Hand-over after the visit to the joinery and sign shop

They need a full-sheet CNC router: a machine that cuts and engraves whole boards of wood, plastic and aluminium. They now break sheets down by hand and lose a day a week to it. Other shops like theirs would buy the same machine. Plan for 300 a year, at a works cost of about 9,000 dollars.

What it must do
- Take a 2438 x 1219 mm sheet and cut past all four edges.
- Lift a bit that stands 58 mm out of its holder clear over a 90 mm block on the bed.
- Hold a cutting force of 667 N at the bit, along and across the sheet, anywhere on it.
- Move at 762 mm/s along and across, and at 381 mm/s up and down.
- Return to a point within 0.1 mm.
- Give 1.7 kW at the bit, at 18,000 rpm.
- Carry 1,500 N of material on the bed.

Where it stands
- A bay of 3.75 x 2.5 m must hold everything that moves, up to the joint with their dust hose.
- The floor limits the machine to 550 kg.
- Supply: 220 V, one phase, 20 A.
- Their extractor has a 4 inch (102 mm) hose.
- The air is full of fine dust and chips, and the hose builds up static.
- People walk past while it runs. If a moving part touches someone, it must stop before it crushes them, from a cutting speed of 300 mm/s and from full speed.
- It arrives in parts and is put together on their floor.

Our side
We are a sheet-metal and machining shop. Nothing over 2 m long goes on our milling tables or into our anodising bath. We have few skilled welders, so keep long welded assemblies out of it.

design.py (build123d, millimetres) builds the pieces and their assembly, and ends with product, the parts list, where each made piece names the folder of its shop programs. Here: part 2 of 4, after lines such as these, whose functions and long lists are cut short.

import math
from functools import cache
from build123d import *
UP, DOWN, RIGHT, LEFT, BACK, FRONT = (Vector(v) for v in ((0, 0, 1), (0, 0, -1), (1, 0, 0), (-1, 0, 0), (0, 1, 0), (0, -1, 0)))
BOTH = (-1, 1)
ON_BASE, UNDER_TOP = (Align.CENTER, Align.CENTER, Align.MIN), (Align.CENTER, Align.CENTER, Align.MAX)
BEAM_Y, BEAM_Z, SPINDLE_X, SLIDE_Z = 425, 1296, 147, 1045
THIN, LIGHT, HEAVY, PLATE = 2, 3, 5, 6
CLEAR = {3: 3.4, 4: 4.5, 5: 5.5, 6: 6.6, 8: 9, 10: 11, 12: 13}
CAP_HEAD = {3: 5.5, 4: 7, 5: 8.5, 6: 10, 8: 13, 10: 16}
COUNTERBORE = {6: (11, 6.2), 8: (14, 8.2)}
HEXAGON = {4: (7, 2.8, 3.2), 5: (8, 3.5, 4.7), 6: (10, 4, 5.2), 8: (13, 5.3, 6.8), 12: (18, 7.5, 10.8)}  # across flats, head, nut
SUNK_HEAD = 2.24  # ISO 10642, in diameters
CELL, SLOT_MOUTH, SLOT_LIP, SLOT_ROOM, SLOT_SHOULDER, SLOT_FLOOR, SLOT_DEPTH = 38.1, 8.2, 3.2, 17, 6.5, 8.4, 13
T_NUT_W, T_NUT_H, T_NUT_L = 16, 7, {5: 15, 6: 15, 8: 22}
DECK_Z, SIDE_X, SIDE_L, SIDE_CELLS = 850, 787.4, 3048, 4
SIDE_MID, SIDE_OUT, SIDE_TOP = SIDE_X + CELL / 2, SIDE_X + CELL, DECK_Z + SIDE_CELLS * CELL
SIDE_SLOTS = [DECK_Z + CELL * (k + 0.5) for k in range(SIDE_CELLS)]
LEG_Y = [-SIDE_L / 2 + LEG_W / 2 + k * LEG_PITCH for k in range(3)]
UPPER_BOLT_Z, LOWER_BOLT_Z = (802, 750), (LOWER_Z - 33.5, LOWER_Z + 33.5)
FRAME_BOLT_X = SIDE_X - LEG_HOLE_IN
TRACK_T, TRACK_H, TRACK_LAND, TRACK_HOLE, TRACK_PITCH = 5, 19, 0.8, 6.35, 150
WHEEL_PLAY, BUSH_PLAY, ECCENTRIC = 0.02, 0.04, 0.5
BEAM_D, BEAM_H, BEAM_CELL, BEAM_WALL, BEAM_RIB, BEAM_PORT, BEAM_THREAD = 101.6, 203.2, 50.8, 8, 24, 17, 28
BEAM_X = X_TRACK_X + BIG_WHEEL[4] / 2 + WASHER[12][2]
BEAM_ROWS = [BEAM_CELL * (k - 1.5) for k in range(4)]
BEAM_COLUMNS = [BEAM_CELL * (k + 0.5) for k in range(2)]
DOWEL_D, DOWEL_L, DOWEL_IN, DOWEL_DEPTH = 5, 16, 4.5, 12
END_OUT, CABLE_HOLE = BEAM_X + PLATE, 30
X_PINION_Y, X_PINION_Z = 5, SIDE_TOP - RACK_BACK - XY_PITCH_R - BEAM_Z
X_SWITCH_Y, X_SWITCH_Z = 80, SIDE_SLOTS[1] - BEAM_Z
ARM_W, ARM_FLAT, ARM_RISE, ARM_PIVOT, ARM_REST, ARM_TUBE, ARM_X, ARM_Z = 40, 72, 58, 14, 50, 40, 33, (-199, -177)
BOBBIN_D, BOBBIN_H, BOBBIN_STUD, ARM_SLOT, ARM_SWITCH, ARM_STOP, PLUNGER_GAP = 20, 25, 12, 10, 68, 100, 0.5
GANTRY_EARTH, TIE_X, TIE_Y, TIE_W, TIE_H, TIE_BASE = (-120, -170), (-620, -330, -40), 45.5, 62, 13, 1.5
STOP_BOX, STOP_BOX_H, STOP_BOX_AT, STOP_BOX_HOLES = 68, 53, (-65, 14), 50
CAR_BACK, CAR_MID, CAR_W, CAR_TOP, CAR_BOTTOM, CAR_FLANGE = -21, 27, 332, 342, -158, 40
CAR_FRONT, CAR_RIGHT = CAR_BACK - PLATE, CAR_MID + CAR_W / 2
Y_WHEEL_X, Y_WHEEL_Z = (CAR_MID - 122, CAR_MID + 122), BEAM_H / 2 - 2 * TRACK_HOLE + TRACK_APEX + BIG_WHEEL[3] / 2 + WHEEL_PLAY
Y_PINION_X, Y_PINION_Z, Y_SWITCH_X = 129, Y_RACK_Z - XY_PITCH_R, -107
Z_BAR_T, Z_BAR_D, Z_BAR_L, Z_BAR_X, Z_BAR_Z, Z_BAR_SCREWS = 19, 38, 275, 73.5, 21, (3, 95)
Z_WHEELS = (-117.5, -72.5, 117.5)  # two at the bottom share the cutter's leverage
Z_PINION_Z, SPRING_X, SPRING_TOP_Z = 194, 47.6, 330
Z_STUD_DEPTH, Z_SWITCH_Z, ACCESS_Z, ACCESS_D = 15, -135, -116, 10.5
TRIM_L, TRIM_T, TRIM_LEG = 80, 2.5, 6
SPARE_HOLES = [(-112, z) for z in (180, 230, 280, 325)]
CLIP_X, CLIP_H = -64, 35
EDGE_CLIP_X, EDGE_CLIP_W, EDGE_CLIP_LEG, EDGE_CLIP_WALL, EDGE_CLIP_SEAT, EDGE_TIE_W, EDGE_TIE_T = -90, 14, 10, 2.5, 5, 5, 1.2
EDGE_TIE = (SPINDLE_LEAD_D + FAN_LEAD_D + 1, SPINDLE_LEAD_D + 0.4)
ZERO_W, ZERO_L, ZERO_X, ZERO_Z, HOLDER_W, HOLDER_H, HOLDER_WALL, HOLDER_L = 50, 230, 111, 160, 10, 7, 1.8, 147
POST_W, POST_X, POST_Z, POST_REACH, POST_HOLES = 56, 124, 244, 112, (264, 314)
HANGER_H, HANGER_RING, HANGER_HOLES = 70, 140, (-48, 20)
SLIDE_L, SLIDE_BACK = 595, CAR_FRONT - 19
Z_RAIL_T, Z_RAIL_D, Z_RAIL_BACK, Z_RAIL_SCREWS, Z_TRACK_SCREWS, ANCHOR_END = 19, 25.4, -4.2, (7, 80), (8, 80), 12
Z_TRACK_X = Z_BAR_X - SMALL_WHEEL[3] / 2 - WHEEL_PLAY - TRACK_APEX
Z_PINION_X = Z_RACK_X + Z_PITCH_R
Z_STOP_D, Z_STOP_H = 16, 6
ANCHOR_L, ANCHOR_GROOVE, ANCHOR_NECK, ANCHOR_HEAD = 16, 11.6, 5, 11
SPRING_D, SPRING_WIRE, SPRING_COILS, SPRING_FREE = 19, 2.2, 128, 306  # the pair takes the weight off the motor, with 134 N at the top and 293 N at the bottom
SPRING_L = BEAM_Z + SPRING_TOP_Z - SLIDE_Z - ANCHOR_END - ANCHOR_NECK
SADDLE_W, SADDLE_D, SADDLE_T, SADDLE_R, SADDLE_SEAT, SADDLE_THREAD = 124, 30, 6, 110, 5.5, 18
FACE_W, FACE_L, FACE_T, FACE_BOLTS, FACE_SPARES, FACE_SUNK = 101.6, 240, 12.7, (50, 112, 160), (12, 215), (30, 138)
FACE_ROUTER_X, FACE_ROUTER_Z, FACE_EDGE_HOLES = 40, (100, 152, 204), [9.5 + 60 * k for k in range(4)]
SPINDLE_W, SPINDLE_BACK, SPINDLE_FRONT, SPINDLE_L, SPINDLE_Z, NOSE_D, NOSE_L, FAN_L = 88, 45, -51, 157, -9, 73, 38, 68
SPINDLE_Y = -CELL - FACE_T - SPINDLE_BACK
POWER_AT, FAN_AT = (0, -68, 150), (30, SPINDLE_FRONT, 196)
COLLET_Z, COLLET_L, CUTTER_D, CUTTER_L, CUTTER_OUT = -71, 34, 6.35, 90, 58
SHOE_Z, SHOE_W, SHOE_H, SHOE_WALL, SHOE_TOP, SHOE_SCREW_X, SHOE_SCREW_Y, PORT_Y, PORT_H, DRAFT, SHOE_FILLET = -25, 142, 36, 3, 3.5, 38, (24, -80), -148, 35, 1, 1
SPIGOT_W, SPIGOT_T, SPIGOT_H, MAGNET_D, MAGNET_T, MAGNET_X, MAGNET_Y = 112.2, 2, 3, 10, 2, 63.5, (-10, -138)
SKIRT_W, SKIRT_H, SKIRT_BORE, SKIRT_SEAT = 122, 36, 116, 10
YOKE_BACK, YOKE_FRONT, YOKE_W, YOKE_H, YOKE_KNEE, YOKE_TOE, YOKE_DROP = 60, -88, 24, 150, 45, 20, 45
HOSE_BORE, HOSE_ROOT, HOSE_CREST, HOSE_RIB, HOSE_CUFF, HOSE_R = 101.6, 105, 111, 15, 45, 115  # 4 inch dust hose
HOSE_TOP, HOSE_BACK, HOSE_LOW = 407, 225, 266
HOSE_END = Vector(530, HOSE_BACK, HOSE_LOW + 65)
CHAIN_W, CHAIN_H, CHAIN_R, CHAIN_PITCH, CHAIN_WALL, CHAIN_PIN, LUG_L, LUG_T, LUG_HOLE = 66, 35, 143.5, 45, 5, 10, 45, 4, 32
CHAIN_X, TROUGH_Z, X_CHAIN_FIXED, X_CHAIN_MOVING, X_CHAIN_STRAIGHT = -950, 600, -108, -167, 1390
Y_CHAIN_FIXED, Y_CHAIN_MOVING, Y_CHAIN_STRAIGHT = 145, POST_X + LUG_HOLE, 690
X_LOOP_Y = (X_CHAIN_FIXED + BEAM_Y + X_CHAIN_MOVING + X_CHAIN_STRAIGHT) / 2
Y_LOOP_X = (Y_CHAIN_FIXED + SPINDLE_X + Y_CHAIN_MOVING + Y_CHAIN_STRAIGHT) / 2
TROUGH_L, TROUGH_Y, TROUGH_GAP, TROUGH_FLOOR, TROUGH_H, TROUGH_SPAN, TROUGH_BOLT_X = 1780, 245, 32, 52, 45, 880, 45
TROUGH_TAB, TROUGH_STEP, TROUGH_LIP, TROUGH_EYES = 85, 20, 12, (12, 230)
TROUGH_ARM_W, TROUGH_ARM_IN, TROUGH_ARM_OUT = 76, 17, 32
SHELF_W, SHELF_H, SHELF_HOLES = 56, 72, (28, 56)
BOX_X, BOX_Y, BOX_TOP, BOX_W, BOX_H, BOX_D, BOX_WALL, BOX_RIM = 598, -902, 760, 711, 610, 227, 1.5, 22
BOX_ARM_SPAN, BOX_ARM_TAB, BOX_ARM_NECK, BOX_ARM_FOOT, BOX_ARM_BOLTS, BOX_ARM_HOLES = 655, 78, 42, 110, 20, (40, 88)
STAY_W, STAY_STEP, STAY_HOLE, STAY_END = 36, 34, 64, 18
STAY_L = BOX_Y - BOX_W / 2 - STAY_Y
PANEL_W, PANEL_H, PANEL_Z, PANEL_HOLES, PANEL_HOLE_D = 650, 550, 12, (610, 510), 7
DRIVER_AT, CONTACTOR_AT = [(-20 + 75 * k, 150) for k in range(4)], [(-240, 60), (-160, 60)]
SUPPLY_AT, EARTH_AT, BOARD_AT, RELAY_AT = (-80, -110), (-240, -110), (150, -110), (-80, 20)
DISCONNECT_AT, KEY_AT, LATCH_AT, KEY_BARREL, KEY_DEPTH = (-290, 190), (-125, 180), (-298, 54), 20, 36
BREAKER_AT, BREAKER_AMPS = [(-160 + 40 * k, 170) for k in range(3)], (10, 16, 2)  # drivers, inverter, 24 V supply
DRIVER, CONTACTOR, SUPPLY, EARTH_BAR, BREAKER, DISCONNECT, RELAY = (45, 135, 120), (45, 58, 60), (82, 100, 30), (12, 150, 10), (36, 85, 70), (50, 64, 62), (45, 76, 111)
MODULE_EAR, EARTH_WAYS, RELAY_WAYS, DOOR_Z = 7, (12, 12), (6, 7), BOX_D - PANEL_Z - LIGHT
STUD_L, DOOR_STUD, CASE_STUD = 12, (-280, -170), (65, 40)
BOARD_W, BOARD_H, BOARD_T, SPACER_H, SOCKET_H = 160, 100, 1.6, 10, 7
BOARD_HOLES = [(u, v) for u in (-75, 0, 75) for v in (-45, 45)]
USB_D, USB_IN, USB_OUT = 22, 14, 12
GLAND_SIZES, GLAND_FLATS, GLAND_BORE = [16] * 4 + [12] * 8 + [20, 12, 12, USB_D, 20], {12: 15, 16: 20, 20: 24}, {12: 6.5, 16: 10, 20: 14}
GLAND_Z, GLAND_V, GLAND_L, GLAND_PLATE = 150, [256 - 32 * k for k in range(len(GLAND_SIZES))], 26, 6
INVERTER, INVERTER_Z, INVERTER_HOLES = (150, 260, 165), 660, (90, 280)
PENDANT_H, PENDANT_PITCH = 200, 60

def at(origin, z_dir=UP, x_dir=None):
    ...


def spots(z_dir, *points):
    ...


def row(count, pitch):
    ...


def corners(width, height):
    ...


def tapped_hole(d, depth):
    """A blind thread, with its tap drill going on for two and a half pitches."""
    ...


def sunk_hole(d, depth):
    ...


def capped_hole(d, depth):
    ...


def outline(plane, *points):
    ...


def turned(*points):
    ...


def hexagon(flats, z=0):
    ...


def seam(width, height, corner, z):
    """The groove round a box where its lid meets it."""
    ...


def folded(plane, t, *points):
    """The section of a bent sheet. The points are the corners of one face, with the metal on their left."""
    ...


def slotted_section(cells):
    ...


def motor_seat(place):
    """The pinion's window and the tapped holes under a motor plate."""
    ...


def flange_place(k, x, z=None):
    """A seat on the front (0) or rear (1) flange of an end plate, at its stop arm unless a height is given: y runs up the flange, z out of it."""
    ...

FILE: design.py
@cache
def make_cable_tie():
    """A tie on its self-adhesive base; the cables run along x."""
    with BuildPart() as part:
        Box(28, TIE_W - 6, TIE_BASE, align=ON_BASE)
        with BuildSketch(Plane.YZ):
            with Locations((0, TIE_BASE + TIE_H / 2)):
                RectangleRounded(TIE_W + 2.4, TIE_H + 2.4, 4.2)
                RectangleRounded(TIE_W, TIE_H, 3, mode=Mode.SUBTRACT)
        extrude(amount=4, both=True)
    return part.part


def button_box(height, buttons):
    with BuildPart() as part:
        Box(STOP_BOX, height, STOP_BOX_H, align=ON_BASE)
        fillet(part.edges().filter_by(Axis.Z), 7)
        fillet(part.edges().group_by(Axis.Z)[-1], 3)
        extrude(seam(STOP_BOX, height, 7, STOP_BOX_H - 20), 1, mode=Mode.SUBTRACT)
        with Locations(*[(0, v, STOP_BOX_H) for v in buttons]):
            Hole(11, 20)
    return part.part


def make_stop_box():
    with BuildPart() as part:
        add(button_box(STOP_BOX, [0]))
        with GridLocations(0, STOP_BOX_HOLES, 1, 2):
            Hole(2, 12)
    return part.part


PENDANT_BUTTONS = dict(zip(("Start button", "Reset button", "Pendant stop"), row(3, PENDANT_PITCH)))


def make_pendant():
    """It stays at the loading end, on the side away from the gantry's button."""
    with BuildPart() as part:
        add(button_box(PENDANT_H, PENDANT_BUTTONS.values()))
        Box(30, INVERTER_HOLES[1] + 20, LIGHT, align=ON_BASE)
        with GridLocations(0, INVERTER_HOLES[1], 1, 2):
            Hole(CLEAR[6] / 2, LIGHT)
    return part.part


@cache
def make_push_button():
    with BuildPart() as part:
        turned((0, -20), (11, -20), (11, 0), (14, 0), (14, 10), (11, 10), (11, 9), (0, 9))
    return part.part


@cache
def make_stop_button():
    with BuildPart() as part:
        turned((0, -20), (11, -20), (11, 0), (14, 0), (14, 10), (20, 14), (20, 26), (0, 26))
        fillet(part.edges().group_by(Axis.Z)[-1], 7)
    return part.part


# ---------------------------------------------------------------- car

Y_MOTOR = at((Y_PINION_X, CAR_FRONT - PLATE, Y_PINION_Z), BACK, DOWN)
Z_MOTOR = at((Z_PINION_X, CAR_BACK + PLATE, Z_PINION_Z), FRONT, RIGHT)
Y_AXLES = [(x + ECCENTRIC * (s < 0), s * Y_WHEEL_Z) for s in (1, -1) for x in Y_WHEEL_X]
Z_AXLES = [(s * Z_BAR_X, Z_BAR_Z + z) for s in BOTH for z in Z_WHEELS]
Z_BAR_BOLTS = [(s * Z_BAR_X, Z_BAR_Z + z) for s in BOTH for z in row(*Z_BAR_SCREWS)]
HANGER_BOLTS = [(HANGER_HOLES[0], HOSE_LOW + s * HANGER_HOLES[1]) for s in BOTH]


def make_car_plate():
    left, lip = CAR_MID - CAR_W / 2, CAR_BACK - CAR_FLANGE
    with BuildPart() as part:
        extrude(folded(Plane.XY.offset(CAR_BOTTOM), PLATE, (CAR_RIGHT, lip), (CAR_RIGHT, CAR_BACK), (left, CAR_BACK), (left, lip)), CAR_TOP - CAR_BOTTOM, dir=UP)
        fillet(part.edges().filter_by(Axis.X).group_by(Axis.Y)[0], 10)
        for place in (Y_MOTOR, Z_MOTOR):
            motor_seat(place)
        holes = {
            8.2: Y_AXLES,
            CLEAR[8]: Z_BAR_BOLTS,
            12.2: [(Y_SWITCH_X, BEAM_ROWS[1]), (CELL / 2, Z_SWITCH_Z)],
            ACCESS_D: [(s * CELL / 2, ACCESS_Z) for s in BOTH],  # a key goes through them, under the beam, to each pair of the spindle plate's bolts in turn
            6: [(POST_X, z) for z in POST_HOLES],
            5: [(s * SPRING_X, SPRING_TOP_Z) for s in BOTH],
            CLEAR[6]: SPARE_HOLES,
        }
        for d, points in holes.items():
            with spots(BACK, *[(x, CAR_BACK, z) for x, z in points]):
                Hole(d / 2, PLATE)
        with spots(RIGHT, *[(CAR_RIGHT, y, z) for y, z in HANGER_BOLTS]):
            Hole(3, PLATE)
    return part.part


@cache
def make_z_wheel_bar():
    """Along x, with its back on z = 0."""
    with BuildPart() as part:
        Box(Z_BAR_L, Z_BAR_T, Z_BAR_D, align=ON_BASE)
        with spots(DOWN, *[(x, 0) for x in row(*Z_BAR_SCREWS)]):
            tapped_hole(8, 22)
        with Locations(*[(x, 0, Z_BAR_D) for x in Z_WHEELS]):
            tapped_hole(6, Z_STUD_DEPTH)
    return part.part


def make_edge_trim():
    """The hose lies on it when the slide is down. The origin is the middle of the car plate's top edge."""
    with BuildPart() as part:
        with Locations((0, 0, -TRIM_LEG)):
            Box(TRIM_L, PLATE + 2 * TRIM_T, TRIM_LEG + 2 * TRIM_T, align=ON_BASE)
        fillet(part.edges().filter_by(Axis.X).group_by(Axis.Z)[-1], 2 * TRIM_T)
        Box(TRIM_L, PLATE, TRIM_LEG, align=UNDER_TOP, mode=Mode.SUBTRACT)
    return part.part


def make_cable_clip():
    """It is pushed onto the car plate's top edge, which is the origin; its tie holds the spindle's two leads off that edge."""
    width, height = EDGE_TIE
    with BuildPart() as part:
        with Locations((0, 0, -EDGE_CLIP_LEG)):
            Box(EDGE_CLIP_W, PLATE + 2 * EDGE_CLIP_WALL, EDGE_CLIP_LEG + EDGE_CLIP_SEAT, align=ON_BASE)
        fillet(part.edges().filter_by(Axis.X).group_by(Axis.Z)[-1], EDGE_CLIP_WALL)
        Box(EDGE_CLIP_W, PLATE, EDGE_CLIP_LEG, align=UNDER_TOP, mode=Mode.SUBTRACT)
        with BuildSketch(Plane.XZ):
            with Locations((0, EDGE_CLIP_SEAT + height / 2)):
                SlotOverall(width + 2 * EDGE_TIE_T, height + 2 * EDGE_TIE_T)
                SlotOverall(width, height, mode=Mode.SUBTRACT)
        extrude(amount=EDGE_TIE_W / 2, both=True)
    return part.part


def make_chain_post():
    top = BEAM_H / 2 + 2 * CHAIN_R - POST_Z
    with BuildPart() as part:
        extrude(folded(Plane.YZ, LIGHT, (POST_REACH, top), (0, top), (0, 0)), POST_W / 2, both=True)
        with spots(FRONT, *[(0, 0, z - POST_Z) for z in POST_HOLES]):
            Hole(CLEAR[6] / 2, LIGHT)
        with Locations(*[(0, y - CAR_BACK, top) for y in BEAM_COLUMNS]):
            Hole(CLEAR[6] / 2, LIGHT)
    return part.part


def make_hose_hanger():
    """An eye for the dust hose on an arm that reaches to the car's flange."""
    reach = HOSE_BACK - HANGER_BOLTS[0][0]
    with BuildPart() as part:
        with BuildSketch():
            with Locations((-reach / 2 - 6, 0)):
                RectangleRounded(reach + 12, HANGER_H, 8)
            Circle(HANGER_RING / 2)
            Circle(HOSE_CREST / 2, mode=Mode.SUBTRACT)
            with Locations(*[(y - HOSE_BACK, z - HOSE_LOW) for y, z in HANGER_BOLTS]):
                Circle(CLEAR[6] / 2, mode=Mode.SUBTRACT)
        extrude(amount=HEAVY)
    return part.part


def make_zero_plate():
    """Its terminal screw is sunk in the underside, so that it lies flat on the work."""
    with BuildPart() as part:
        with BuildSketch():
            RectangleRounded(ZERO_W, ZERO_L, 3)
        extrude(amount=LIGHT)
        with spots(DOWN, (0, ZERO_L / 2 - 10)):
            sunk_hole(4, LIGHT)
    return part.part


def make_zero_clip():
    """It earths the bit for zeroing, and is stored on the car plate's top edge, which is the origin."""
    half = [(PLATE / 2, 0), (PLATE / 2, -10), (PLATE / 2 + 1.5, -10), (PLATE / 2 + 4, 8), (3, CLIP_H)]
    with BuildPart() as part:
        extrude(outline(Plane.YZ, *half, *[(-y, z) for y, z in reversed(half)]), 4, both=True)
    return part.part


def holder_section():
    w, h, t = HOLDER_W, HOLDER_H, HOLDER_WALL
    return outline(Plane.YZ, (0, 0), (w, 0), (w, t), (2, t), (2, h - t), (w, h - t), (w, h), (0, h))


def holder(length):
    with BuildPart() as part:
        extrude(holder_section(), length / 2, both=True)
    return part.part


@cache
def make_plate_holder():
    return holder(HOLDER_L)


def make_plate_rest():
    return holder(ZERO_W + 4.4)


# ---------------------------------------------------------------- slide and head


def make_slide():
    with BuildPart() as part:
        extrude(Pos(0, -CELL / 2) * Rot(0, 0, 90) * slotted_section(2), SLIDE_L, dir=UP)
        with spots(BACK, *[(s * CELL / 2, 0, z) for s in BOTH for z in FACE_BOLTS]):
            CounterBoreHole(CLEAR[8] / 2, COUNTERBORE[8][0] / 2, SLOT_DEPTH, CELL)
        with Locations(*[(x, -CELL / 2, SLIDE_L) for x in row(2, CELL)]):
            Hole(4, SADDLE_THREAD)
    return part.part


def make_hose_saddle():
    """It covers the sawn ends of the slide, its bars and its tracks, and lifts the hose in a smooth hollow."""
    with BuildPart() as part:
        with BuildSketch(Plane.XZ) as section:
            Rectangle(SADDLE_W, SADDLE_R / 2, align=(Align.CENTER, Align.MIN))
            with Locations((0, SADDLE_T + SADDLE_R)):
                Circle(SADDLE_R, mode=Mode.SUBTRACT)
            fillet(section.vertices().group_by(Axis.Y)[-1], SADDLE_T)
        extrude(amount=SADDLE_D / 2, both=True)
        fillet([e for e in part.edges().filter_by(Plane.XZ) if e.center().Z > 0.1 and abs(e.center().Y) > 1], SADDLE_T - 1)
        with Locations(*[(x, 0, SADDLE_SEAT) for x in row(2, CELL)]):
            sunk_hole(8, SADDLE_SEAT)
            Cylinder(SUNK_HEAD * 4, SADDLE_T, align=ON_BASE, mode=Mode.SUBTRACT)
    return part.part


@cache
def make_z_rail_bar():
    """Along x; z = 0 lies on the slide's edge, and y = 0 on its slot, with the front toward -y."""
    back = Z_RAIL_BACK + CELL / 2
    with BuildPart() as part:
        with Locations((0, back - Z_RAIL_D / 2)):
            Box(SLIDE_L, Z_RAIL_D, Z_RAIL_T, align=ON_BASE)
        with Locations(*[(x, 0, Z_RAIL_T) for x in row(*Z_RAIL_SCREWS)]):
            capped_hole(8, Z_RAIL_T)
        with spots(FRONT, *[(x, back - Z_RAIL_D, Z_TRACK_X + TRACK_HOLE - CELL) for x in row(*Z_TRACK_SCREWS)]):
            tapped_hole(4, 9)
        with spots(BACK, *[(x, back, SPRING_X - CELL) for x in row(2, SLIDE_L - 2 * ANCHOR_END)]):
            tapped_hole(5, 8)
    return part.part


@cache
def make_anchor():
    with BuildPart() as part:
        turned((0, -PLATE), (ANCHOR_NECK / 2, -PLATE), (ANCHOR_NECK / 2, ANCHOR_L - 3), (ANCHOR_HEAD / 2, ANCHOR_L - 3), (ANCHOR_HEAD / 2, ANCHOR_L), (0, ANCHOR_L))
        extrude(hexagon(8), 3)
    return part.part


@cache
def make_spring():
    """An extension spring; a hook at each end goes over an anchor post."""
    with BuildPart() as part:
        Cylinder(SPRING_D / 2, SPRING_L, align=ON_BASE)
        Hole(SPRING_D / 2 - SPRING_WIRE)
    return part.part


@cache
def make_stop_sleeve():
    with BuildPart() as part:
        Cylinder(Z_STOP_D / 2, Z_STOP_H, align=ON_BASE)
        Hole(3.2)
    return part.part


def make_spindle_plate():
    """Its back is z = 0, its front z = -FACE_T, and x runs up it from the bottom end."""
    pairs = lambda heights, half: [(x, s * half) for x in heights for s in BOTH]
    with BuildPart() as part:
        Box(FACE_L, FACE_W, FACE_T, align=(Align.MIN, Align.CENTER, Align.MAX))
        with Locations(*pairs(FACE_BOLTS + FACE_SPARES, CELL / 2)):
            Hole(4)
        with Locations(*pairs(FACE_SUNK, CELL / 2)):
            sunk_hole(8, FACE_T)
        with Locations(*pairs(FACE_ROUTER_Z, FACE_ROUTER_X)):
            Hole(CLEAR[8] / 2)
        with Locations(*[at((x, s * FACE_W / 2, -FACE_T / 2), BACK * s) for x in FACE_EDGE_HOLES for s in BOTH]):
            tapped_hole(6, 15)
    return part.part


SPINDLE_SCREWS = [(s * CELL / 2, z - SPINDLE_Z) for s in BOTH for z in FACE_SUNK]


def spindle_section(z):
    with BuildSketch(Plane.XY.offset(z)) as sketch:
        with Locations((0, (SPINDLE_BACK + SPINDLE_FRONT) / 2)):
            Rectangle(SPINDLE_W, SPINDLE_BACK - SPINDLE_FRONT)
        chamfer(sketch.vertices(), 5)
    return sketch.sketch


def make_spindle_body():
    with BuildPart() as part:
        extrude(spindle_section(0), SPINDLE_L)
        with Locations(*[(s * SPINDLE_W / 2, y) for s in BOTH for y in (-22, 22)]):
            Box(6, 12, SPINDLE_L, align=ON_BASE, mode=Mode.SUBTRACT)
        turned((0, 0), (NOSE_D / 2, 0), (NOSE_D / 2, 4 - NOSE_L), (NOSE_D / 2 - 4, -NOSE_L), (0, -NOSE_L))
        extrude(outline(Plane.XY, (-29, -22), (-16, -46), (16, -46), (29, -22)), 8, dir=DOWN)
        Hole(15.1, SPINDLE_L - 10)
        with spots(BACK, *[(x, SPINDLE_BACK, z) for x, z in SPINDLE_SCREWS]):
            Hole(4, 16)
        socket = outline(Plane.YZ, (SPINDLE_FRONT, 105), (POWER_AT[1] - 14, 120), (POWER_AT[1] - 14, POWER_AT[2]), (SPINDLE_FRONT, POWER_AT[2]))
        extrude(socket, 14, both=True)
        flange = at((0, SPINDLE_FRONT, 130), FRONT, RIGHT)
        with BuildSketch(Plane(flange)) as ears:
            Polygon((-28, 0), (0, -24), (28, 0), (0, 24), align=None)
            fillet(ears.vertices(), 6)
        extrude(amount=3)
        with Locations(*[flange * Pos(s * 18, 0, 3) for s in BOTH]):  # its screws
            Cylinder(2.8, 2, align=ON_BASE)
        with Locations((0, POWER_AT[1] - 8, POWER_AT[2] - 8)):  # its latch
            Box(37, 16, 8, align=UNDER_TOP)
        with Locations(*[(s * 17.5, POWER_AT[1] - 2, POWER_AT[2] - 8) for s in BOTH]):
            Box(2, 4, 24, align=ON_BASE)
        with Locations(POWER_AT):
            Box(21, 21, 10, align=ON_BASE)
    return part.part


def make_spindle_fan():
    with BuildPart() as part:
        extrude(spindle_section(SPINDLE_L), FAN_L)
        with Locations((0, 0, SPINDLE_L + FAN_L)):
            Hole(38, 6)
        with Locations((0, 0, SPINDLE_L + FAN_L - 6)):
            Cylinder(15, 7, align=ON_BASE)
        with BuildSketch(Plane.XY.offset(SPINDLE_L + FAN_L - 1)):  # the wire guard
            for r in (35, 29, 23):
                Circle(r + 0.8)
                Circle(r - 0.8, mode=Mode.SUBTRACT)
            for angle in (45, 135):
                Rectangle(98, 1.6, rotation=angle)
        extrude(amount=2.6)
        with Locations((0, 0, SPINDLE_L + FAN_L)), PolarLocations(48, 4, 45):  # its screws
            Cylinder(3, 4, align=ON_BASE)
        with spots(FRONT, FAN_AT):
            Box(18, 18, 6, align=ON_BASE)
    return part.part


def make_spindle_shaft():
    """The nose has the 8 degree seat and the M32 x 1.5 thread of ER25."""
    nose = COLLET_Z + 6
    with BuildPart() as part:
        turned((0, COLLET_Z + COLLET_L + 2), (8.4, COLLET_Z + COLLET_L + 2), (8.4, COLLET_Z + COLLET_L), (12.3, nose), (16, nose), (16, nose + 14), (15, nose + 14), (15, SPINDLE_L - 11), (0, SPINDLE_L - 11))
        with Locations(*[(s * 15.5, 0, nose + 20) for s in BOTH]):
            Box(4, 30, 10, mode=Mode.SUBTRACT)
    return part.part


def make_collet():
    with BuildPart() as part:
        turned((0, 0), (10, 0), (12.3, 4), (12.3, 6), (8.4, COLLET_L), (0, COLLET_L))
        Hole(CUTTER_D / 2)
        Box(0.6, 26, 2 * COLLET_L - 12, mode=Mode.SUBTRACT)
    return part.part


def make_collet_nut():
    with BuildPart() as part:
        turned((10, 0), (19, 0), (21, 2), (21, 20), (16, 20), (16, 4), (12.3, 4))
        with PolarLocations(21, 6):
            Box(5, 5, 22, mode=Mode.SUBTRACT)
    return part.part


def make_cutter():
    with BuildPart() as part:
        Cylinder(CUTTER_D / 2, CUTTER_L, align=ON_BASE)
        with PolarLocations(CUTTER_D / 2, 2):
            Box(3.6, 3, 64, align=(Align.CENTER, Align.MIN, Align.CENTER), mode=Mode.SUBTRACT)
    return part.part


def make_power_plug():
    with BuildPart() as part:
        Box(27, 27, 50, align=ON_BASE)
        fillet(part.edges().filter_by(Axis.Z), 3)
        with spots(FRONT, (0, -13.5, 12)):  # the screw that holds its insert
            Cylinder(2.8, 1.5, align=ON_BASE)
        turned((0, 50), (11, 50), (11, 88), (8, 94), (0, 94))
        for z, height in ((64, 4), (74, 11)):
            extrude(hexagon(24, z), height)
        Box(21, 21, 20, mode=Mode.SUBTRACT)
    return part.part


def make_fan_plug():
    """EN 175301-803 form A; the lead leaves toward +y."""
    with BuildPart() as part:
        Box(27, 27, 28, align=ON_BASE)
        fillet(part.edges().filter_by(Axis.Z), 3)
        with spots(BACK, (0, 13, 17)):
            Cylinder(9, 13, align=ON_BASE)
        extrude(at((0, 26, 17), BACK) * hexagon(15), 7)
        with Locations((0, 0, 28)):  # its centre screw
            Cylinder(2.8, 1.5, align=ON_BASE)
        Box(18, 18, 12, mode=Mode.SUBTRACT)
    return part.part


SHOE_SCREWS = [(s * SHOE_SCREW_X, y) for s in BOTH for y in SHOE_SCREW_Y]
SHOE_MAGNETS = [(s * MAGNET_X, y, -SHOE_TOP) for s in BOTH for y in MAGNET_Y]
YOKE_SCREWS = [(SPINDLE_BACK + FACE_T / 2, z - SHOE_Z) for z in FACE_EDGE_HOLES[:2]]


def oblong(width, z):
    with BuildSketch(Plane.XY.offset(z)) as sketch:
        with Locations((0, PORT_Y / 2)):
            SlotCenterToCenter(-PORT_Y, width, rotation=90)
    return sketch.sketch

def make_dust_foot():
    """The plate that stays on the spindle; the origin is the spindle's axis in its top face. A spigot below locates the skirt ring."""
    lean = PORT_H * math.tan(math.radians(DRAFT))
    with BuildPart() as part:
        extrude(oblong(SHOE_W - 1, -SHOE_TOP), SHOE_TOP, taper=DRAFT)
        fillet(part.edges().group_by(Axis.Z)[-1], SHOE_FILLET)
        extrude(oblong(SPIGOT_W, -SHOE_TOP), -SPIGOT_H, taper=5 * DRAFT)
        extrude(oblong(SPIGOT_W - 2 * SPIGOT_T, -SHOE_TOP - SPIGOT_H), SPIGOT_H, taper=DRAFT, mode=Mode.SUBTRACT)
        with Locations((0, PORT_Y)):
            Cone(HOSE_BORE / 2, HOSE_BORE / 2 - lean, PORT_H, align=ON_BASE)
        fillet([e for e in part.edges().filter_by_position(Axis.Z, -0.1, 0.1) if e.is_closed], SHOE_FILLET)
        chamfer(part.edges().group_by(Axis.Z)[-1], 1)
        with Locations((0, PORT_Y, PORT_H)):
            Cone(HOSE_BORE / 2 - SHOE_WALL, HOSE_BORE / 2 - SHOE_WALL - lean, PORT_H + SHOE_TOP, align=UNDER_TOP, mode=Mode.SUBTRACT)
        Cone(NOSE_D / 2 + 0.4, NOSE_D / 2 + 0.3, SHOE_TOP, align=UNDER_TOP, mode=Mode.SUBTRACT)
        with Locations(*SHOE_SCREWS):
            Cone(6, 6.25, 13, align=UNDER_TOP)
        fillet(part.edges(Select.NEW), SHOE_FILLET)
        with Locations(*SHOE_SCREWS):
            Hole(3, 10)
        with Locations(*SHOE_MAGNETS):
            Hole(MAGNET_D / 2 + 0.05, MAGNET_T)
    return part.part


def make_skirt_ring():
    """Four pairs of magnets hold it under the dust foot. It pulls off by hand with its skirt, which bares the collet nut and the shaft's flats for the spanners."""
    height = SHOE_H - SHOE_TOP
    with BuildPart() as part:
        extrude(oblong(SHOE_W, -SHOE_H), height, taper=DRAFT)
        chamfer(part.edges().group_by(Axis.Z)[-1], 0.5)
        extrude(oblong(SHOE_W + 4, -SHOE_H), SHOE_WALL, taper=DRAFT)
        fillet(part.faces().filter_by(Plane.XY).sort_by(Axis.Z)[1].inner_wires()[0].edges(), SHOE_FILLET)
        extrude(oblong(SHOE_W - 2 * SHOE_WALL, -SHOE_H), height - SHOE_TOP, taper=DRAFT, mode=Mode.SUBTRACT)
        extrude(oblong(SKIRT_BORE + 0.6, -2 * SHOE_TOP), SHOE_TOP - height, taper=0.6 * DRAFT)  # the skirt is pushed over this wall
        fillet(part.edges().filter_by_position(Axis.Z, -2 * SHOE_TOP - 0.1, -2 * SHOE_TOP + 0.1), SHOE_FILLET)
        extrude(oblong(SKIRT_BORE - 2.5, -SHOE_H), height, taper=0.6 * DRAFT, mode=Mode.SUBTRACT)
        with Locations(*SHOE_MAGNETS):
            Hole(MAGNET_D / 2 + 0.05, MAGNET_T)
    return part.part


@cache
def make_magnet():
    with BuildPart() as part:
        Cylinder(MAGNET_D / 2, MAGNET_T, align=ON_BASE)
        chamfer(part.edges().filter_by(GeomType.CIRCLE), 0.15)
    return part.part


def make_skirt():
    with BuildPart() as part:
        for width, mode in ((SKIRT_W, Mode.ADD), (SKIRT_BORE + 0.2, Mode.SUBTRACT)):
            loft([oblong(width, SKIRT_SEAT), oblong(width, 0), oblong(width - 6, -SKIRT_H)], ruled=True, mode=mode)
    return part.part


@cache
def make_right_foot_bracket():
    """It ties the dust foot to an edge of the spindle plate; its slots, one on a pin and one under a thumb screw, let the skirt down as far as the bit's tip."""
    half, post = FACE_W / 2 + LIGHT, YOKE_BACK - YOKE_W
    with BuildPart() as part:
        extrude(folded(Plane.XZ.offset(-YOKE_BACK), LIGHT, (SHOE_SCREW_X - 10, 0), (half, 0), (half, YOKE_H)), YOKE_BACK - YOKE_FRONT, dir=FRONT)
        extrude(outline(Plane.YZ, (YOKE_FRONT, YOKE_TOE), (post, YOKE_KNEE), (post, YOKE_H), (YOKE_FRONT, YOKE_H)), half, both=True, mode=Mode.SUBTRACT)
        with BuildSketch(Plane.YZ):
            with Locations(*[(y, z + YOKE_DROP / 2) for y, z in YOKE_SCREWS]):
                SlotCenterToCenter(YOKE_DROP, CLEAR[6], rotation=90)
        extrude(amount=half, mode=Mode.SUBTRACT)
        Hole(NOSE_D / 2 + 1, LIGHT)
        with Locations(*[(SHOE_SCREW_X, y) for y in SHOE_SCREW_Y]):
            Hole(CLEAR[5] / 2, LIGHT)
    return part.part


def make_left_foot_bracket():
    with BuildPart() as part:
        mirror(make_right_foot_bracket(), Plane.YZ)
    return part.part


@cache
def make_insert():
    with BuildPart() as part:
        turned((2.5, 0), (3, 0), (3, -8), (2.5, -8))
    return part.part


def make_hose():
    """From the dust foot's cuff over the car to the end where the shop's own hose joins it; in the car's frame."""
    front, bottom = SLIDE_BACK + SPINDLE_Y + PORT_Y, SLIDE_Z + SHOE_Z + SHOE_FILLET + HOSE_CUFF - BEAM_Z
    with BuildLine() as line:
        FilletPolyline((0, front, bottom), (0, front, HOSE_TOP), (0, 95, HOSE_TOP), (53, HOSE_BACK, HOSE_LOW), (400, HOSE_BACK, HOSE_LOW), HOSE_END, radius=HOSE_R)
    path = line.wire()
    ribs = round((path.length - HOSE_CUFF) / HOSE_RIB)
    steps = [k * (path.length - HOSE_CUFF) / (2 * ribs) for k in range(2 * ribs + 1)]
    ring = lambda s, d: Wire.make_circle(d / 2, Plane(path @ (s / path.length), z_dir=path % (s / path.length)))
    outside = [*[ring(s, HOSE_CREST if k % 2 else HOSE_ROOT) for k, s in enumerate(steps)], ring(path.length, HOSE_ROOT)]
    with BuildPart() as part:
        add(Solid.make_loft(outside, ruled=True))
        add(Solid.make_loft([ring(s, HOSE_BORE) for s in (*steps[::2], path.length)], ruled=True), mode=Mode.SUBTRACT)
    return part.part


def make_hose_cuff():
    with BuildPart() as part:
        Cylinder(HOSE_ROOT / 2, HOSE_CUFF, align=ON_BASE)
        Hole(HOSE_BORE / 2 - 0.5)
    return part.part


def make_hose_clamp():
    with BuildPart() as part:
        Cylinder(HOSE_ROOT / 2 + 0.8, 12, align=ON_BASE)
        with Locations((-HOSE_ROOT / 2 - 4, 0)):
            Box(9, 24, 12, align=ON_BASE)
        Hole(HOSE_ROOT / 2)
    return part.part


# ---------------------------------------------------------------- cable chains


def chain(lower, upper):
    """The runs lie along -x from the loop's centre, and each ends in an eye for its bracket."""
    arc = math.pi * CHAIN_R
    links = round((lower + arc + upper) / CHAIN_PITCH)

    def pin(s):
        a = min(max(s - lower, 0), arc) / CHAIN_R
        return Vector(CHAIN_R * math.sin(a) + min(s - lower, 0) - max(s - lower - arc, 0), -CHAIN_R * math.cos(a))

    pins = [pin(k * (lower + arc + upper) / links) for k in range(links + 1)]
    places = [Location((a + b) / 2, math.degrees(math.atan2((b - a).Y, (b - a).X))) for a, b in zip(pins, pins[1:])]
    span, inner = (pins[1] - pins[0]).length, CHAIN_W / 2 - CHAIN_WALL
    with BuildPart() as part:
        with BuildSketch(Plane.XZ):
            with Locations(*places):
                SlotCenterToCenter(span - CHAIN_H - 1.5, CHAIN_H)
        extrude(amount=CHAIN_W / 2, both=True)
        with BuildSketch(Plane.XZ):
            with Locations(*pins):
                Circle(CHAIN_H / 2 - 0.5)
        extrude(amount=CHAIN_W / 2 - 1, both=True)
        with BuildSketch(Plane.XZ):
            with Locations(*places):
                Rectangle(span + 8, CHAIN_H - 7)
            with Locations(*pins):
                Circle(CHAIN_H / 2)
        extrude(amount=inner, both=True, mode=Mode.SUBTRACT)
        with spots(BACK, *[(end.X, 0, end.Y) for end in (pins[0], pins[-1])]):
            Hole(CHAIN_PIN / 2)
    return part.part


@cache
def make_chain_bracket():
    """The origin lies on its seat, under the chain's last pin."""
    inner, middle = CHAIN_W / 2 - CHAIN_WALL, CHAIN_H / 2
    with BuildPart() as part:
        with Locations((-LUG_L, 0)):
            Box(LUG_L - middle, CHAIN_W + 4, LUG_T, align=(Align.MIN, Align.CENTER, Align.MIN))
        with Locations(*[(-LUG_HOLE, y) for y in row(2, BEAM_CELL)]):
            Hole(CLEAR[6] / 2, LUG_T)
        for s in BOTH:
            cheek = outline(Plane.XZ.offset(s * inner), (-24, 0), (-middle, 0), (9, middle - 9), (9, middle + 9), (-9, middle + 9), (-24, LUG_T))
            extrude(cheek, 3, dir=BACK * s)
            with spots(FRONT * s, (0, -s * inner, middle)):
                Cylinder(CHAIN_PIN / 2, CHAIN_WALL - 1, align=ON_BASE)
    return part.part


def make_x_chain():
    return chain(X_LOOP_Y - X_CHAIN_FIXED, X_LOOP_Y - BEAM_Y - X_CHAIN_MOVING)


def make_y_chain():
    return chain(Y_LOOP_X - Y_CHAIN_FIXED, Y_LOOP_X - SPINDLE_X - Y_CHAIN_MOVING)


@cache
def make_trough_rail():
    """Along y; the origin is the chain's middle on the trough's floor."""
    wall, lug = TROUGH_GAP / 2 + TROUGH_FLOOR, TROUGH_Y - X_CHAIN_FIXED + LUG_HOLE
    with BuildPart() as part:
        extrude(folded(Plane.XZ, THIN, (TROUGH_GAP / 2, -THIN), (wall, -THIN), (wall, TROUGH_H)), TROUGH_L / 2, both=True)
        for s in BOTH:
            end, step = s * TROUGH_L / 2, s * (TROUGH_L / 2 - TROUGH_TAB)
            extrude(outline(Plane.YZ, (end, TROUGH_LIP), (step, TROUGH_LIP), (step - s * TROUGH_STEP, TROUGH_H), (end, TROUGH_H)), wall, both=True, mode=Mode.SUBTRACT)
        with Locations(*[p for s in BOTH for p in ((TROUGH_BOLT_X, s * TROUGH_SPAN / 2), (BEAM_CELL / 2, s * lug))]):
            Hole(CLEAR[6] / 2, THIN)
        with Locations(*[(TROUGH_GAP / 2 + TROUGH_FLOOR / 2, s * (TROUGH_L / 2 - y)) for s in BOTH for y in TROUGH_EYES]):
            Hole(CLEAR[8] / 2, THIN)
    return part.part


@cache
def make_trough_arm():
    """It hangs from the left side's bottom slot, which is the origin."""
    middle, floor = CHAIN_X + SIDE_MID, TROUGH_Z - THIN - DECK_Z
    with BuildPart() as part:
        points = (TROUGH_ARM_IN, 0), (-TROUGH_ARM_OUT, 0), (-TROUGH_ARM_OUT, floor), (middle - TROUGH_GAP / 2 - TROUGH_FLOOR, floor)
        extrude(folded(Plane.XZ, HEAVY, *points), TROUGH_ARM_W / 2, both=True)
        with GridLocations(0, CELL, 1, 2):
            Hole(CLEAR[8] / 2, HEAVY)
        with Locations(*[(middle + s * TROUGH_BOLT_X, 0, floor) for s in BOTH]):
            Hole(CLEAR[6] / 2, HEAVY)
    return part.part


def make_chain_shelf():
    middle = CHAIN_X + END_OUT
    with BuildPart() as part:
        extrude(folded(Plane.XZ, LIGHT, (middle - CHAIN_W / 2 - 6, -LIGHT), (0, -LIGHT), (0, SHELF_H)), SHELF_W / 2, both=True)
        with spots(RIGHT, *[(0, 0, z) for z in SHELF_HOLES]):
            Hole(CLEAR[6] / 2, LIGHT)
        with Locations(*[(middle + x, 0) for x in row(2, BEAM_CELL)]):
            Hole(CLEAR[6] / 2, LIGHT)
    return part.part


# ---------------------------------------------------------------- control box: its back is z = 0, and y is up

BOX_BOLTS = [(s * BOX_ARM_SPAN / 2, SIDE_X - BOX_X - x) for s in BOTH for x in BOX_ARM_HOLES]
LID_SCREWS = corners(BOX_W - BOX_RIM, BOX_H - BOX_RIM)
STAY_BOLT = (-BOX_W / 2, LOWER_BOLT_Z[1] - BOX_TOP + BOX_H / 2, FRAME_BOLT_X - STAY_HOLE - BOX_X)
MODULES = {
    "Driver": (DRIVER, DRIVER_AT), "Contactor": (CONTACTOR, CONTACTOR_AT), "Supply": (SUPPLY, [SUPPLY_AT]), "Earth bar": (EARTH_BAR, [EARTH_AT]), "Disconnect": (DISCONNECT, [DISCONNECT_AT]),
    "Safety relay": (RELAY, [RELAY_AT]),
    **{f"Breaker C{amps}": (BREAKER, [place]) for amps, place in zip(BREAKER_AMPS, BREAKER_AT)},
}
MODULE_SCREWS = [(u, v + s * (size[1] / 2 + MODULE_EAR)) for size, places in MODULES.values() for u, v in places for s in BOTH]
BOARD_SCREWS = [(BOARD_AT[0] + u, BOARD_AT[1] + v) for u, v in BOARD_HOLES]


@cache
def make_box_arm():
    """It hangs from the right side's lowest slot, which is the origin."""
    foot = BOX_TOP - SIDE_SLOTS[0]
    with BuildPart() as part:
        extrude(folded(Plane.XZ, PLATE, (-BOX_ARM_FOOT, foot), (0, foot), (0, 0)), BOX_ARM_NECK / 2, both=True)
        with BuildSketch(Plane.YZ):
            RectangleRounded(BOX_ARM_TAB, 36, 6)
        extrude(amount=-PLATE)
        with spots(RIGHT, *[(0, s * BOX_ARM_BOLTS, 0) for s in BOTH]):
            Hole(CLEAR[8] / 2, PLATE)
        with Locations(*[(-x, 0, foot) for x in BOX_ARM_HOLES]):
            Hole(CLEAR[8] / 2, PLATE)
    return part.part


def make_box_stay():
    """It keeps a knee against the box from bending the arms. The origin is the frame bolt that it shares."""
    with BuildPart() as part:
        points = (-STAY_HOLE - STAY_END, STAY_L - HEAVY), (-STAY_STEP, STAY_L - HEAVY), (-STAY_STEP, 0), (STAY_END, 0)
        extrude(folded(Plane.XY, HEAVY, *points), STAY_W / 2, both=True)
        for x, y, d in ((0, 0, 12), (-STAY_HOLE, STAY_L, 8)):
            with spots(BACK, (x, y, 0)):
                Hole(CLEAR[d] / 2, HEAVY)
    return part.part


def make_case():
    with BuildPart() as part:
        Box(BOX_W, BOX_H, BOX_D, align=ON_BASE)
        fillet(part.edges().filter_by(Axis.Z), 3)
        with Locations((0, 0, BOX_WALL)):
            Box(BOX_W - 2 * BOX_WALL, BOX_H - 2 * BOX_WALL, BOX_D - 2 * BOX_WALL, align=ON_BASE, mode=Mode.SUBTRACT)
            Box(BOX_W - 2 * BOX_RIM, BOX_H - 2 * BOX_RIM, BOX_D, align=ON_BASE, mode=Mode.SUBTRACT)
        for points, top, height in ((corners(*PANEL_HOLES), PANEL_Z, PANEL_Z), (LID_SCREWS, BOX_D, 14)):
            with Locations(*[(u, v, top) for u, v in points]):
                Cylinder(7, height, align=UNDER_TOP)
                Hole(3, 10.5)
        with Locations(*[at((u, BOX_H / 2, z), BACK) for u, z in BOX_BOLTS], at(STAY_BOLT, LEFT)):
            Hole(CLEAR[8] / 2, BOX_WALL)
        with spots(RIGHT, (BOX_WALL / 2 - BOX_W / 2, *CASE_STUD)):  # earth stud, welded through the wall
            Cylinder(3, BOX_WALL + 2 * STUD_L)
        with Locations((BOX_W / 2 - GLAND_PLATE / 2, 0, GLAND_Z)):
            Box(GLAND_PLATE, BOX_H - 60, 50)
        for d, v in zip(GLAND_SIZES, GLAND_V):
            with spots(RIGHT, (BOX_W / 2, v, GLAND_Z)):
                Hole(d / 2, GLAND_PLATE)
    return part.part


def make_door():
    with BuildPart() as part:
        with Locations((0, 0, -14)):
            Box(BOX_W + 5, BOX_H + 5, 14 + THIN, align=ON_BASE)
        fillet(part.edges().filter_by(Axis.Z), 5)
        chamfer(part.edges().group_by(Axis.Z)[-1], 1)
        Box(BOX_W + 2, BOX_H + 2, 14, align=UNDER_TOP, mode=Mode.SUBTRACT)
        with Locations(*LID_SCREWS):
            Hole(CLEAR[6] / 2, THIN)
        with Locations(DISCONNECT_AT):
            Hole(11.25, THIN)
        with Locations(KEY_AT):
            Hole(6.1, THIN)
        with Locations(LATCH_AT):
            Hole(11, THIN)
        with Locations(DOOR_STUD):  # earth stud
            Cylinder(3, STUD_L, align=UNDER_TOP)
    return part.part


def make_door_latch():
    """The slotted head and the barrel of the door's quarter-turn latch, without its tongue."""
    with BuildPart() as part:
        turned((0, -18), (11, -18), (11, 0), (14, 0), (14, 3), (12, 5), (0, 5))
        with Locations((0, 0, 5)):
            Box(2, 16, 6, mode=Mode.SUBTRACT)
    return part.part


def make_panel():
    with BuildPart() as part:
        with BuildSketch():
            RectangleRounded(PANEL_W, PANEL_H, 6)
            for d, points in ((PANEL_HOLE_D, corners(*PANEL_HOLES)), (4, MODULE_SCREWS), (3, BOARD_SCREWS)):
                with Locations(*points):
                    Circle(d / 2, mode=Mode.SUBTRACT)
        extrude(amount=LIGHT)
    return part.part


def module(size, terminals, ear=MODULE_EAR):
    """A bought unit with a fixing ear at each end, and a row of screw terminals on its face."""
    width, height, depth = size
    with BuildPart() as part:
        Box(width, height, depth, align=ON_BASE)
        Box(min(width, 30), height + 4 * ear, LIGHT, align=ON_BASE)
        with GridLocations(0, height + 2 * ear, 1, 2):
            Hole(CLEAR[4] / 2, LIGHT)
        with Locations(*[(u, v, depth) for u, v in terminals]):
            Hole(2.5, 4)
    return part.part


@cache
def make_driver():
    with BuildPart() as part:
        add(module(DRIVER, [(10, v) for v in row(8, 12)]))
        with Locations(*[(-DRIVER[0] / 2, 0, 20 + 10 * k) for k in range(9)]):  # cooling fins
            Box(16, DRIVER[1], 6, mode=Mode.SUBTRACT)
    return part.part


@cache
def make_contactor():
    return module(CONTACTOR, [(u, v) for u in row(4, 10) for v in row(2, 42)])


def make_supply():
    return module(SUPPLY, [(u, 42) for u in row(5, 10)])


def make_safety_relay():
    return module(RELAY, [(u, v) for u in row(*RELAY_WAYS) for v in row(2, 56)])


def make_earth_bar():
    return module(EARTH_BAR, [(0, v) for v in row(*EARTH_WAYS)])


@cache
def make_breaker():
    with BuildPart() as part:
        add(module(BREAKER, corners(18, 64)))
        with Locations((0, 0, BREAKER[2])):  # toggle
            Box(28, 8, 9, align=ON_BASE)
    return part.part


def make_board():
    with BuildPart() as part:
        with BuildSketch():
            Rectangle(BOARD_W, BOARD_H)
            with Locations(*BOARD_HOLES):
                Circle(1.6, mode=Mode.SUBTRACT)
        extrude(amount=BOARD_T)
    return part.part


@cache
def make_spacer():
    with BuildPart() as part:
        extrude(hexagon(5.5), SPACER_H)
        Cylinder(1.5, 10)
        with Locations((0, 0, SPACER_H)):
            Hole(1.5, 6.5)
    return part.part


def make_disconnect():
    """It stays on the panel. The knob on the door turns its shaft through a coupling, so no mains lead goes to the door."""
    with BuildPart() as part:
        add(module(DISCONNECT, [(u, v) for u in row(3, 15) for v in row(2, 44)]))
        Box(6, 6, DOOR_Z - 8, align=ON_BASE)
    return part.part


def make_disconnect_coupling():
    """The socket behind the door, which is z = 0."""
    with BuildPart() as part:
        turned((0, -20), (15, -20), (15, 0), (11, 0), (11, 10), (0, 10))
        with Locations((0, 0, -20)):
            Box(6.4, 6.4, 16, align=ON_BASE, mode=Mode.SUBTRACT)
    return part.part


def make_disconnect_plate():
    with BuildPart() as part:
        Box(66, 66, 10, align=ON_BASE)
        fillet(part.edges().filter_by(Axis.Z), 6)
        Hole(11)
    return part.part


def make_disconnect_knob():
    with BuildPart() as part:
        Cylinder(24, 8, align=ON_BASE)
        Box(14, 56, 26, align=ON_BASE)
        fillet(part.edges().group_by(Axis.Z)[-1], 4)
        Cylinder(11, 4)
    return part.part


def make_key_switch():
    """It locks the spindle out; its rim bears on z = 0, and the key stands in it."""
    with BuildPart() as part:
        turned((0, -KEY_BARREL), (6, -KEY_BARREL), (6, 0), (9, 0), (9, 2), (7, 4), (0, 4))
        with BuildSketch(Plane.XZ):
            Rectangle(6, 20)
            with Locations((0, 18)):
                Circle(10)
            with Locations((0, 23)):
                Circle(2, mode=Mode.SUBTRACT)
        extrude(amount=1, both=True)
    return part.part


def make_key_contacts():
    """The insulating block behind the key switch's barrel, which carries its two terminals."""
    with BuildPart() as part:
        with Locations((0, 0, -KEY_BARREL)):
            Cylinder(5, KEY_DEPTH - KEY_BARREL, align=UNDER_TOP)
    return part.part


@cache
def make_gland(d):
    r = GLAND_FLATS[d] / 2 - 0.5
    with BuildPart() as part:
        turned((0, -9), (d / 2, -9), (d / 2, 0), (r, 0), (r, GLAND_L - 4), (r - 2.5, GLAND_L), (0, GLAND_L))
        for z, height in ((0, 4), (9, 10)):
            extrude(hexagon(GLAND_FLATS[d], z), height)
        Hole(GLAND_BORE[d] / 2)
    return part.part


def make_usb_socket():
    """The PC's lead plugs in outside; the lead behind it passes through its hole, plug and all, to the board."""
    with BuildPart() as part:
        turned((0, -USB_IN), (USB_D / 2, -USB_IN), (USB_D / 2, 0), (USB_D / 2 + 3, 0), (USB_D / 2 + 3, 3), (USB_D / 2, 3), (USB_D / 2, USB_OUT), (0, USB_OUT))
        with Locations((0, 0, USB_OUT)):
            Box(8.5, 7.8, 9, align=UNDER_TOP, mode=Mode.SUBTRACT)  # USB-B
    return part.part


def make_inverter():
    width, height, depth = INVERTER
    with BuildPart() as part:
        Box(width, height, depth, align=ON_BASE)
        fillet(part.edges().filter_by(Axis.Z), 9)
        fillet(part.edges().group_by(Axis.Z)[-1], 8)
        extrude(seam(width, height, 9, depth - 30), 1.5, mode=Mode.SUBTRACT)
        Box(width - 30, INVERTER_HOLES[1] + 20, LIGHT, align=ON_BASE)
        with GridLocations(*INVERTER_HOLES, 2, 2):
            Hole(CLEAR[6] / 2, LIGHT)
        with Locations((0, 60, depth)):  # keypad
            Box(70, 80, 6)
        with Locations(*[(s * width / 2, v, 40) for s in BOTH for v in row(12, 16)]):  # vents
            Box(6, 6, 50, mode=Mode.SUBTRACT)
    return part.part


# ---------------------------------------------------------------- fasteners

# Flange and axle nuts lock by serrations or a nylon insert; screws in tapped holes and T-nuts take medium threadlocker, except the hanger screw that earths the hose: its thread stays bare, and a toothed lug locks it.
FLANGED, FLANGE_BOLT, FLANGE_NUT, LOCK_NUT = "flanged button head screw", "hexagon flange bolt", "serrated hexagon flange nut", "nylon insert flange nut"
THUMB = "knurled thumb screw DIN 464"
NYLON = "countersunk slotted nylon screw"  # a bit that goes through the spoilboard cuts into it and doesn't shatter


@cache
def make_screw(kind, d, length):
    """The origin is the middle of the face that bears; the shank points to -z."""
    r, key = d / 2, 0.62 * d
    shank = [(0, -length), (0.8 * r, -length), (r, 0.2 * r - length)]
    with BuildPart() as part:
        if kind == "ISO4762":
            turned(*shank, (r, 0), (CAP_HEAD[d] / 2, 0), (CAP_HEAD[d] / 2, 0.9 * d), (0.45 * CAP_HEAD[d], d), (0, d))
            extrude(hexagon(0.75 * d, d), -r, mode=Mode.SUBTRACT)
        elif kind in ("ISO10642", NYLON):
            turned(*shank, (r, r - SUNK_HEAD * r), (SUNK_HEAD * r, 0), (0, 0))
            if kind == NYLON:
                Box(3 * d, d / 4, d / 2, mode=Mode.SUBTRACT)
            else:
                extrude(hexagon(key), -0.4 * d, mode=Mode.SUBTRACT)
        elif kind in ("ISO7380", FLANGED):
            head, top = (0.875 if d > 5 else 0.95) * d, 0.55 * d
            rim = [(head, 0), (head, 0.15 * top)] if kind == "ISO7380" else [(1.15 * d, 0), (1.15 * d, 0.25 * top), (head, 0.25 * top)]
            turned(*shank, (r, 0), *rim, (0.9 * head, 0.4 * top), (0.42 * head, top), (0, top))
            extrude(hexagon(key, top), -0.35 * d, mode=Mode.SUBTRACT)
        elif kind in ("ISO4017", FLANGE_BOLT):
            turned(*shank, (r, 0), (0, 0))
            flange = 0 if kind == "ISO4017" else 0.16 * d
            if flange:
                Cylinder(1.08 * d, flange, align=ON_BASE)
            extrude(hexagon(HEXAGON[d][0]), HEXAGON[d][1] + flange)
        elif kind == THUMB:
            turned(*shank, (r, 0), (d, 0), (d, 10), (2 * d, 10), (2 * d, 15), (0, 15))
        else:
            turned(*shank, (r, 0), (0, 0))
            extrude(hexagon(r), -r, mode=Mode.SUBTRACT)
    return part.part


def nut_height(kind, d):
    return d / 2 if kind == "ISO4035" else HEXAGON[d][2]


@cache
def make_nut(kind, d):
    flats, height = HEXAGON[d][0], nut_height(kind, d)
    with BuildPart() as part:
        extrude(hexagon(flats), height)
        if kind in (FLANGE_NUT, LOCK_NUT):
            Cylinder(1.08 * d, 0.16 * d, align=ON_BASE)
        if kind in ("ISO7040", LOCK_NUT):
            turned((0, height), (0.47 * flats, height), (0.4 * flats, height + 0.3 * d), (0, height + 0.3 * d))
        Hole(d / 2)
    return part.part


@cache
def make_dowel():
    with BuildPart() as part:
        Cylinder(DOWEL_D / 2, DOWEL_L, align=ON_BASE)
        chamfer(part.edges().filter_by(GeomType.CIRCLE), 0.5)
    return part.part


@cache
def make_washer(bore, outside, thickness):
    with BuildPart() as part:
        Cylinder(outside / 2, thickness, align=ON_BASE)
        Hole(bore / 2)
    return part.part


@cache
def make_t_nut(d):
    """The origin lies in the slot's mouth, and x runs along the slot."""
    half = [(T_NUT_W / 2, -SLOT_LIP), (T_NUT_W / 2, -SLOT_SHOULDER), (T_NUT_W / 2 - 2.6, -SLOT_LIP - T_NUT_H)]
    with BuildPart() as part:
        extrude(outline(Plane.YZ, *half, *[(-y, z) for y, z in reversed(half)]), T_NUT_L[d] / 2, both=True)
        Hole(d / 2)
    return part.part


SCREWS = {
    "Slot bolt": (FLANGED, 8, 16), "Frame bolt": (FLANGE_BOLT, 12, 30), "Short frame bolt": (FLANGE_BOLT, 12, 25), "Bed bolt": (NYLON, 8, 35),
    "X rail screw": ("ISO4762", 8, 16), "Y rail screw": ("ISO4762", 8, 16), "Track screw": ("ISO10642", 4, 12), "X rack screw": ("ISO10642", 4, 20), "Stop screw": ("ISO4762", 6, 16),
    "X target": ("ISO4017", 8, 25), "Y target": ("ISO4017", 8, 20), "Z target": ("ISO4017", 8, 16), "Beam screw": ("ISO4762", 10, 30), "Brace bolt": (FLANGED, 8, 20), "Y rack screw": ("ISO7380", 5, 20),
    "X axle": ("ISO4017", 12, 40), "Y axle": (FLANGE_BOLT, 8, 45), "Z axle": ("ISO4026", 6, 40), "Bar stop": ("ISO7380", 8, 10), "Bar screw": ("ISO4762", 6, 45),
    "Short screw": (FLANGED, 6, 10), "Mount screw": (FLANGED, 6, 12), "Long screw": (FLANGED, 6, 16), "Motor screw": ("ISO10642", 6, 16),
    "Set screw": ("ISO4026", 5, 6), "Wheel bar screw": ("ISO7380", 8, 25), "Z rail screw": ("ISO4762", 8, 22), "Z rack screw": ("ISO7380", 5, 25),
    "Plate bolt": ("ISO4762", 8, 35), "Spindle screw": ("ISO10642", 8, 25), "Yoke screw": (THUMB, 6, 16), "Yoke pin": ("ISO4026", 6, 20), "Foot screw": ("ISO7380", 5, 10),
    "Saddle screw": ("ISO10642", 8, 20), "Stop box screw": ("ISO7380", 4, 16), "Zero screw": ("ISO10642", 4, 8), "Small screw": ("ISO7380", 4, 8), "Board screw": ("ISO4762", 3, 6),
}
NUTS = {
    "Frame nut": (FLANGE_NUT, 12), "Flange nut M8": (FLANGE_NUT, 8), "Flange nut M6": (FLANGE_NUT, 6), "Weld nut": ("hexagon weld nut", 12), "Foot nut": ("ISO4032", 12),
    "X axle nut": ("ISO7040", 12), "Y axle nut": ("ISO7040", 8), "Z axle nut": (LOCK_NUT, 6), "Thin nut": ("ISO4035", 8), "Zero nut": ("ISO4032", 4), "Switch nut": ("ISO4035", 12),
}

# ---------------------------------------------------------------- where each copy stands, what it moves with, and the step that fits it

GANTRY = Pos(0, BEAM_Y, BEAM_Z)
CAR = GANTRY * Pos(SPINDLE_X, 0, 0)
SLIDE = Pos(SPINDLE_X, BEAM_Y + SLIDE_BACK, SLIDE_Z)
SPINDLE, SHOE = SLIDE * Pos(0, SPINDLE_Y, SPINDLE_Z), SLIDE * Pos(0, SPINDLE_Y, SHOE_Z)
BOX = at((BOX_X, BOX_Y, BOX_TOP - BOX_H / 2), RIGHT, BACK)
PANEL = BOX * Pos(0, 0, PANEL_Z + LIGHT)
INVERTER_AT = at((SIDE_X, LEG_Y[1], INVERTER_Z), RIGHT, BACK)
PENDANT = at((-SIDE_X, LEG_Y[0] + INVERTER_HOLES[0] / 2, INVERTER_Z), LEFT, FRONT)
X_MOTORS = [GANTRY * at((s * (END_OUT + PLATE), X_PINION_Y, X_PINION_Z), LEFT * s, UP) for s in BOTH]
X_SWITCH, Y_SWITCH = GANTRY * at((-BEAM_X, X_SWITCH_Y, X_SWITCH_Z), RIGHT), CAR * at((Y_SWITCH_X, CAR_BACK, BEAM_ROWS[1]), BACK)
Z_SWITCH, USB_SOCKET = CAR * at((CELL / 2, CAR_FRONT, Z_SWITCH_Z), FRONT), BOX * at((BOX_W / 2, GLAND_V[GLAND_SIZES.index(USB_D)], GLAND_Z), RIGHT)
BAR_SWITCHES = [GANTRY * flange_place(k, s * (BEAM_X + ARM_X)) * Pos(0, ARM_SWITCH) for s in BOTH for k in (0, 1)]
STOP_BOX_PLACE = GANTRY * at((END_OUT, *STOP_BOX_AT), RIGHT, BACK)
ZERO_PLATE = CAR * at((ZERO_X, CAR_FRONT - 2, ZERO_Z + 2 + ZERO_L / 2), FRONT, RIGHT)
ZERO_TERMINAL, ZERO_CLIP = ZERO_PLATE * at((0, ZERO_L / 2 - 10, 0), DOWN), CAR * Pos(CLIP_X, CAR_BACK - PLATE / 2, CAR_TOP)
EARTH_SCREWS = {  # each head's seat, on bare metal, and the thickness under it
    "table": (at((SIDE_X, LEG_Y[0] + INVERTER_HOLES[0] / 2, INVERTER_Z - INVERTER_HOLES[1] / 2), RIGHT), HEAVY),
    "gantry": (GANTRY * at((-BEAM_X, *GANTRY_EARTH), RIGHT), PLATE),
    "car": (CAR * at((SPARE_HOLES[-1][0], CAR_FRONT, SPARE_HOLES[-1][1]), FRONT), PLATE),
}
CASE_STUDS = [BOX * at((-BOX_W / 2 + wall, *CASE_STUD), way) for wall, way in ((BOX_WALL, RIGHT), (0, LEFT))]
FLIP = Rot(180, 0, 0)
DOOR_STUD_PLACE = BOX * Pos(*DOOR_STUD, BOX_D) * FLIP

places, bodies, joins, joints, couples, stops = {}, {"table": []}, [], [], [], []


def axis_of(place):
    return place.z_axis.direction


def listed(vector):
    return [round(v, 4) + 0.0 for v in vector]


def fit(body, piece, *where):
    """Notes copies of a piece on a body, and gives their names."""
    known = places.setdefault(piece, [])
    names = [f"{piece}-{len(known) + k + 1}" for k in range(len(where))]
    known.extend(where)
    bodies.setdefault(body, []).extend(names)
    return names


def place_of(copy):
    piece, _, number = copy.rpartition("-")
    return places[piece][int(number) - 1]


def put(copies, way, travel):
    return [{"put": list(copies), "from": listed(way), "travel": travel}]


def by_path(copies, *moves):
    return [{"put": list(copies), "path": [listed(move) for move in moves]}]


def axially(copies, travel=30, sense=1):
    """Steps that bring each copy in along its own axis."""
    ways = {}
    for copy in copies:
        ways.setdefault(tuple(listed(axis_of(place_of(copy)) * sense)), []).append(copy)
    return [step for way, some in ways.items() for step in put(some, way, travel)]


def first(copies):
    return [{"put": list(copies)}]


def group(name, steps, way, travel):
    return [{"group": name, "steps": steps}, *put(["@" + name], way, travel)]


def join(how, these, those):
    joins.extend([a, b, how] for a, b in zip(these, those * len(these) if len(those) == 1 else those))


def screwed(body, screw, *where):
    return axially(fit(body, screw, *where), SCREWS[screw][2] + 4)


def bolted(body, screw, nut, grip, *where):
    return screwed(body, screw, *where) + axially(fit(body, nut, *[p * Pos(0, 0, -grip) * FLIP for p in where]), SCREWS[screw][2] - grip + 4)
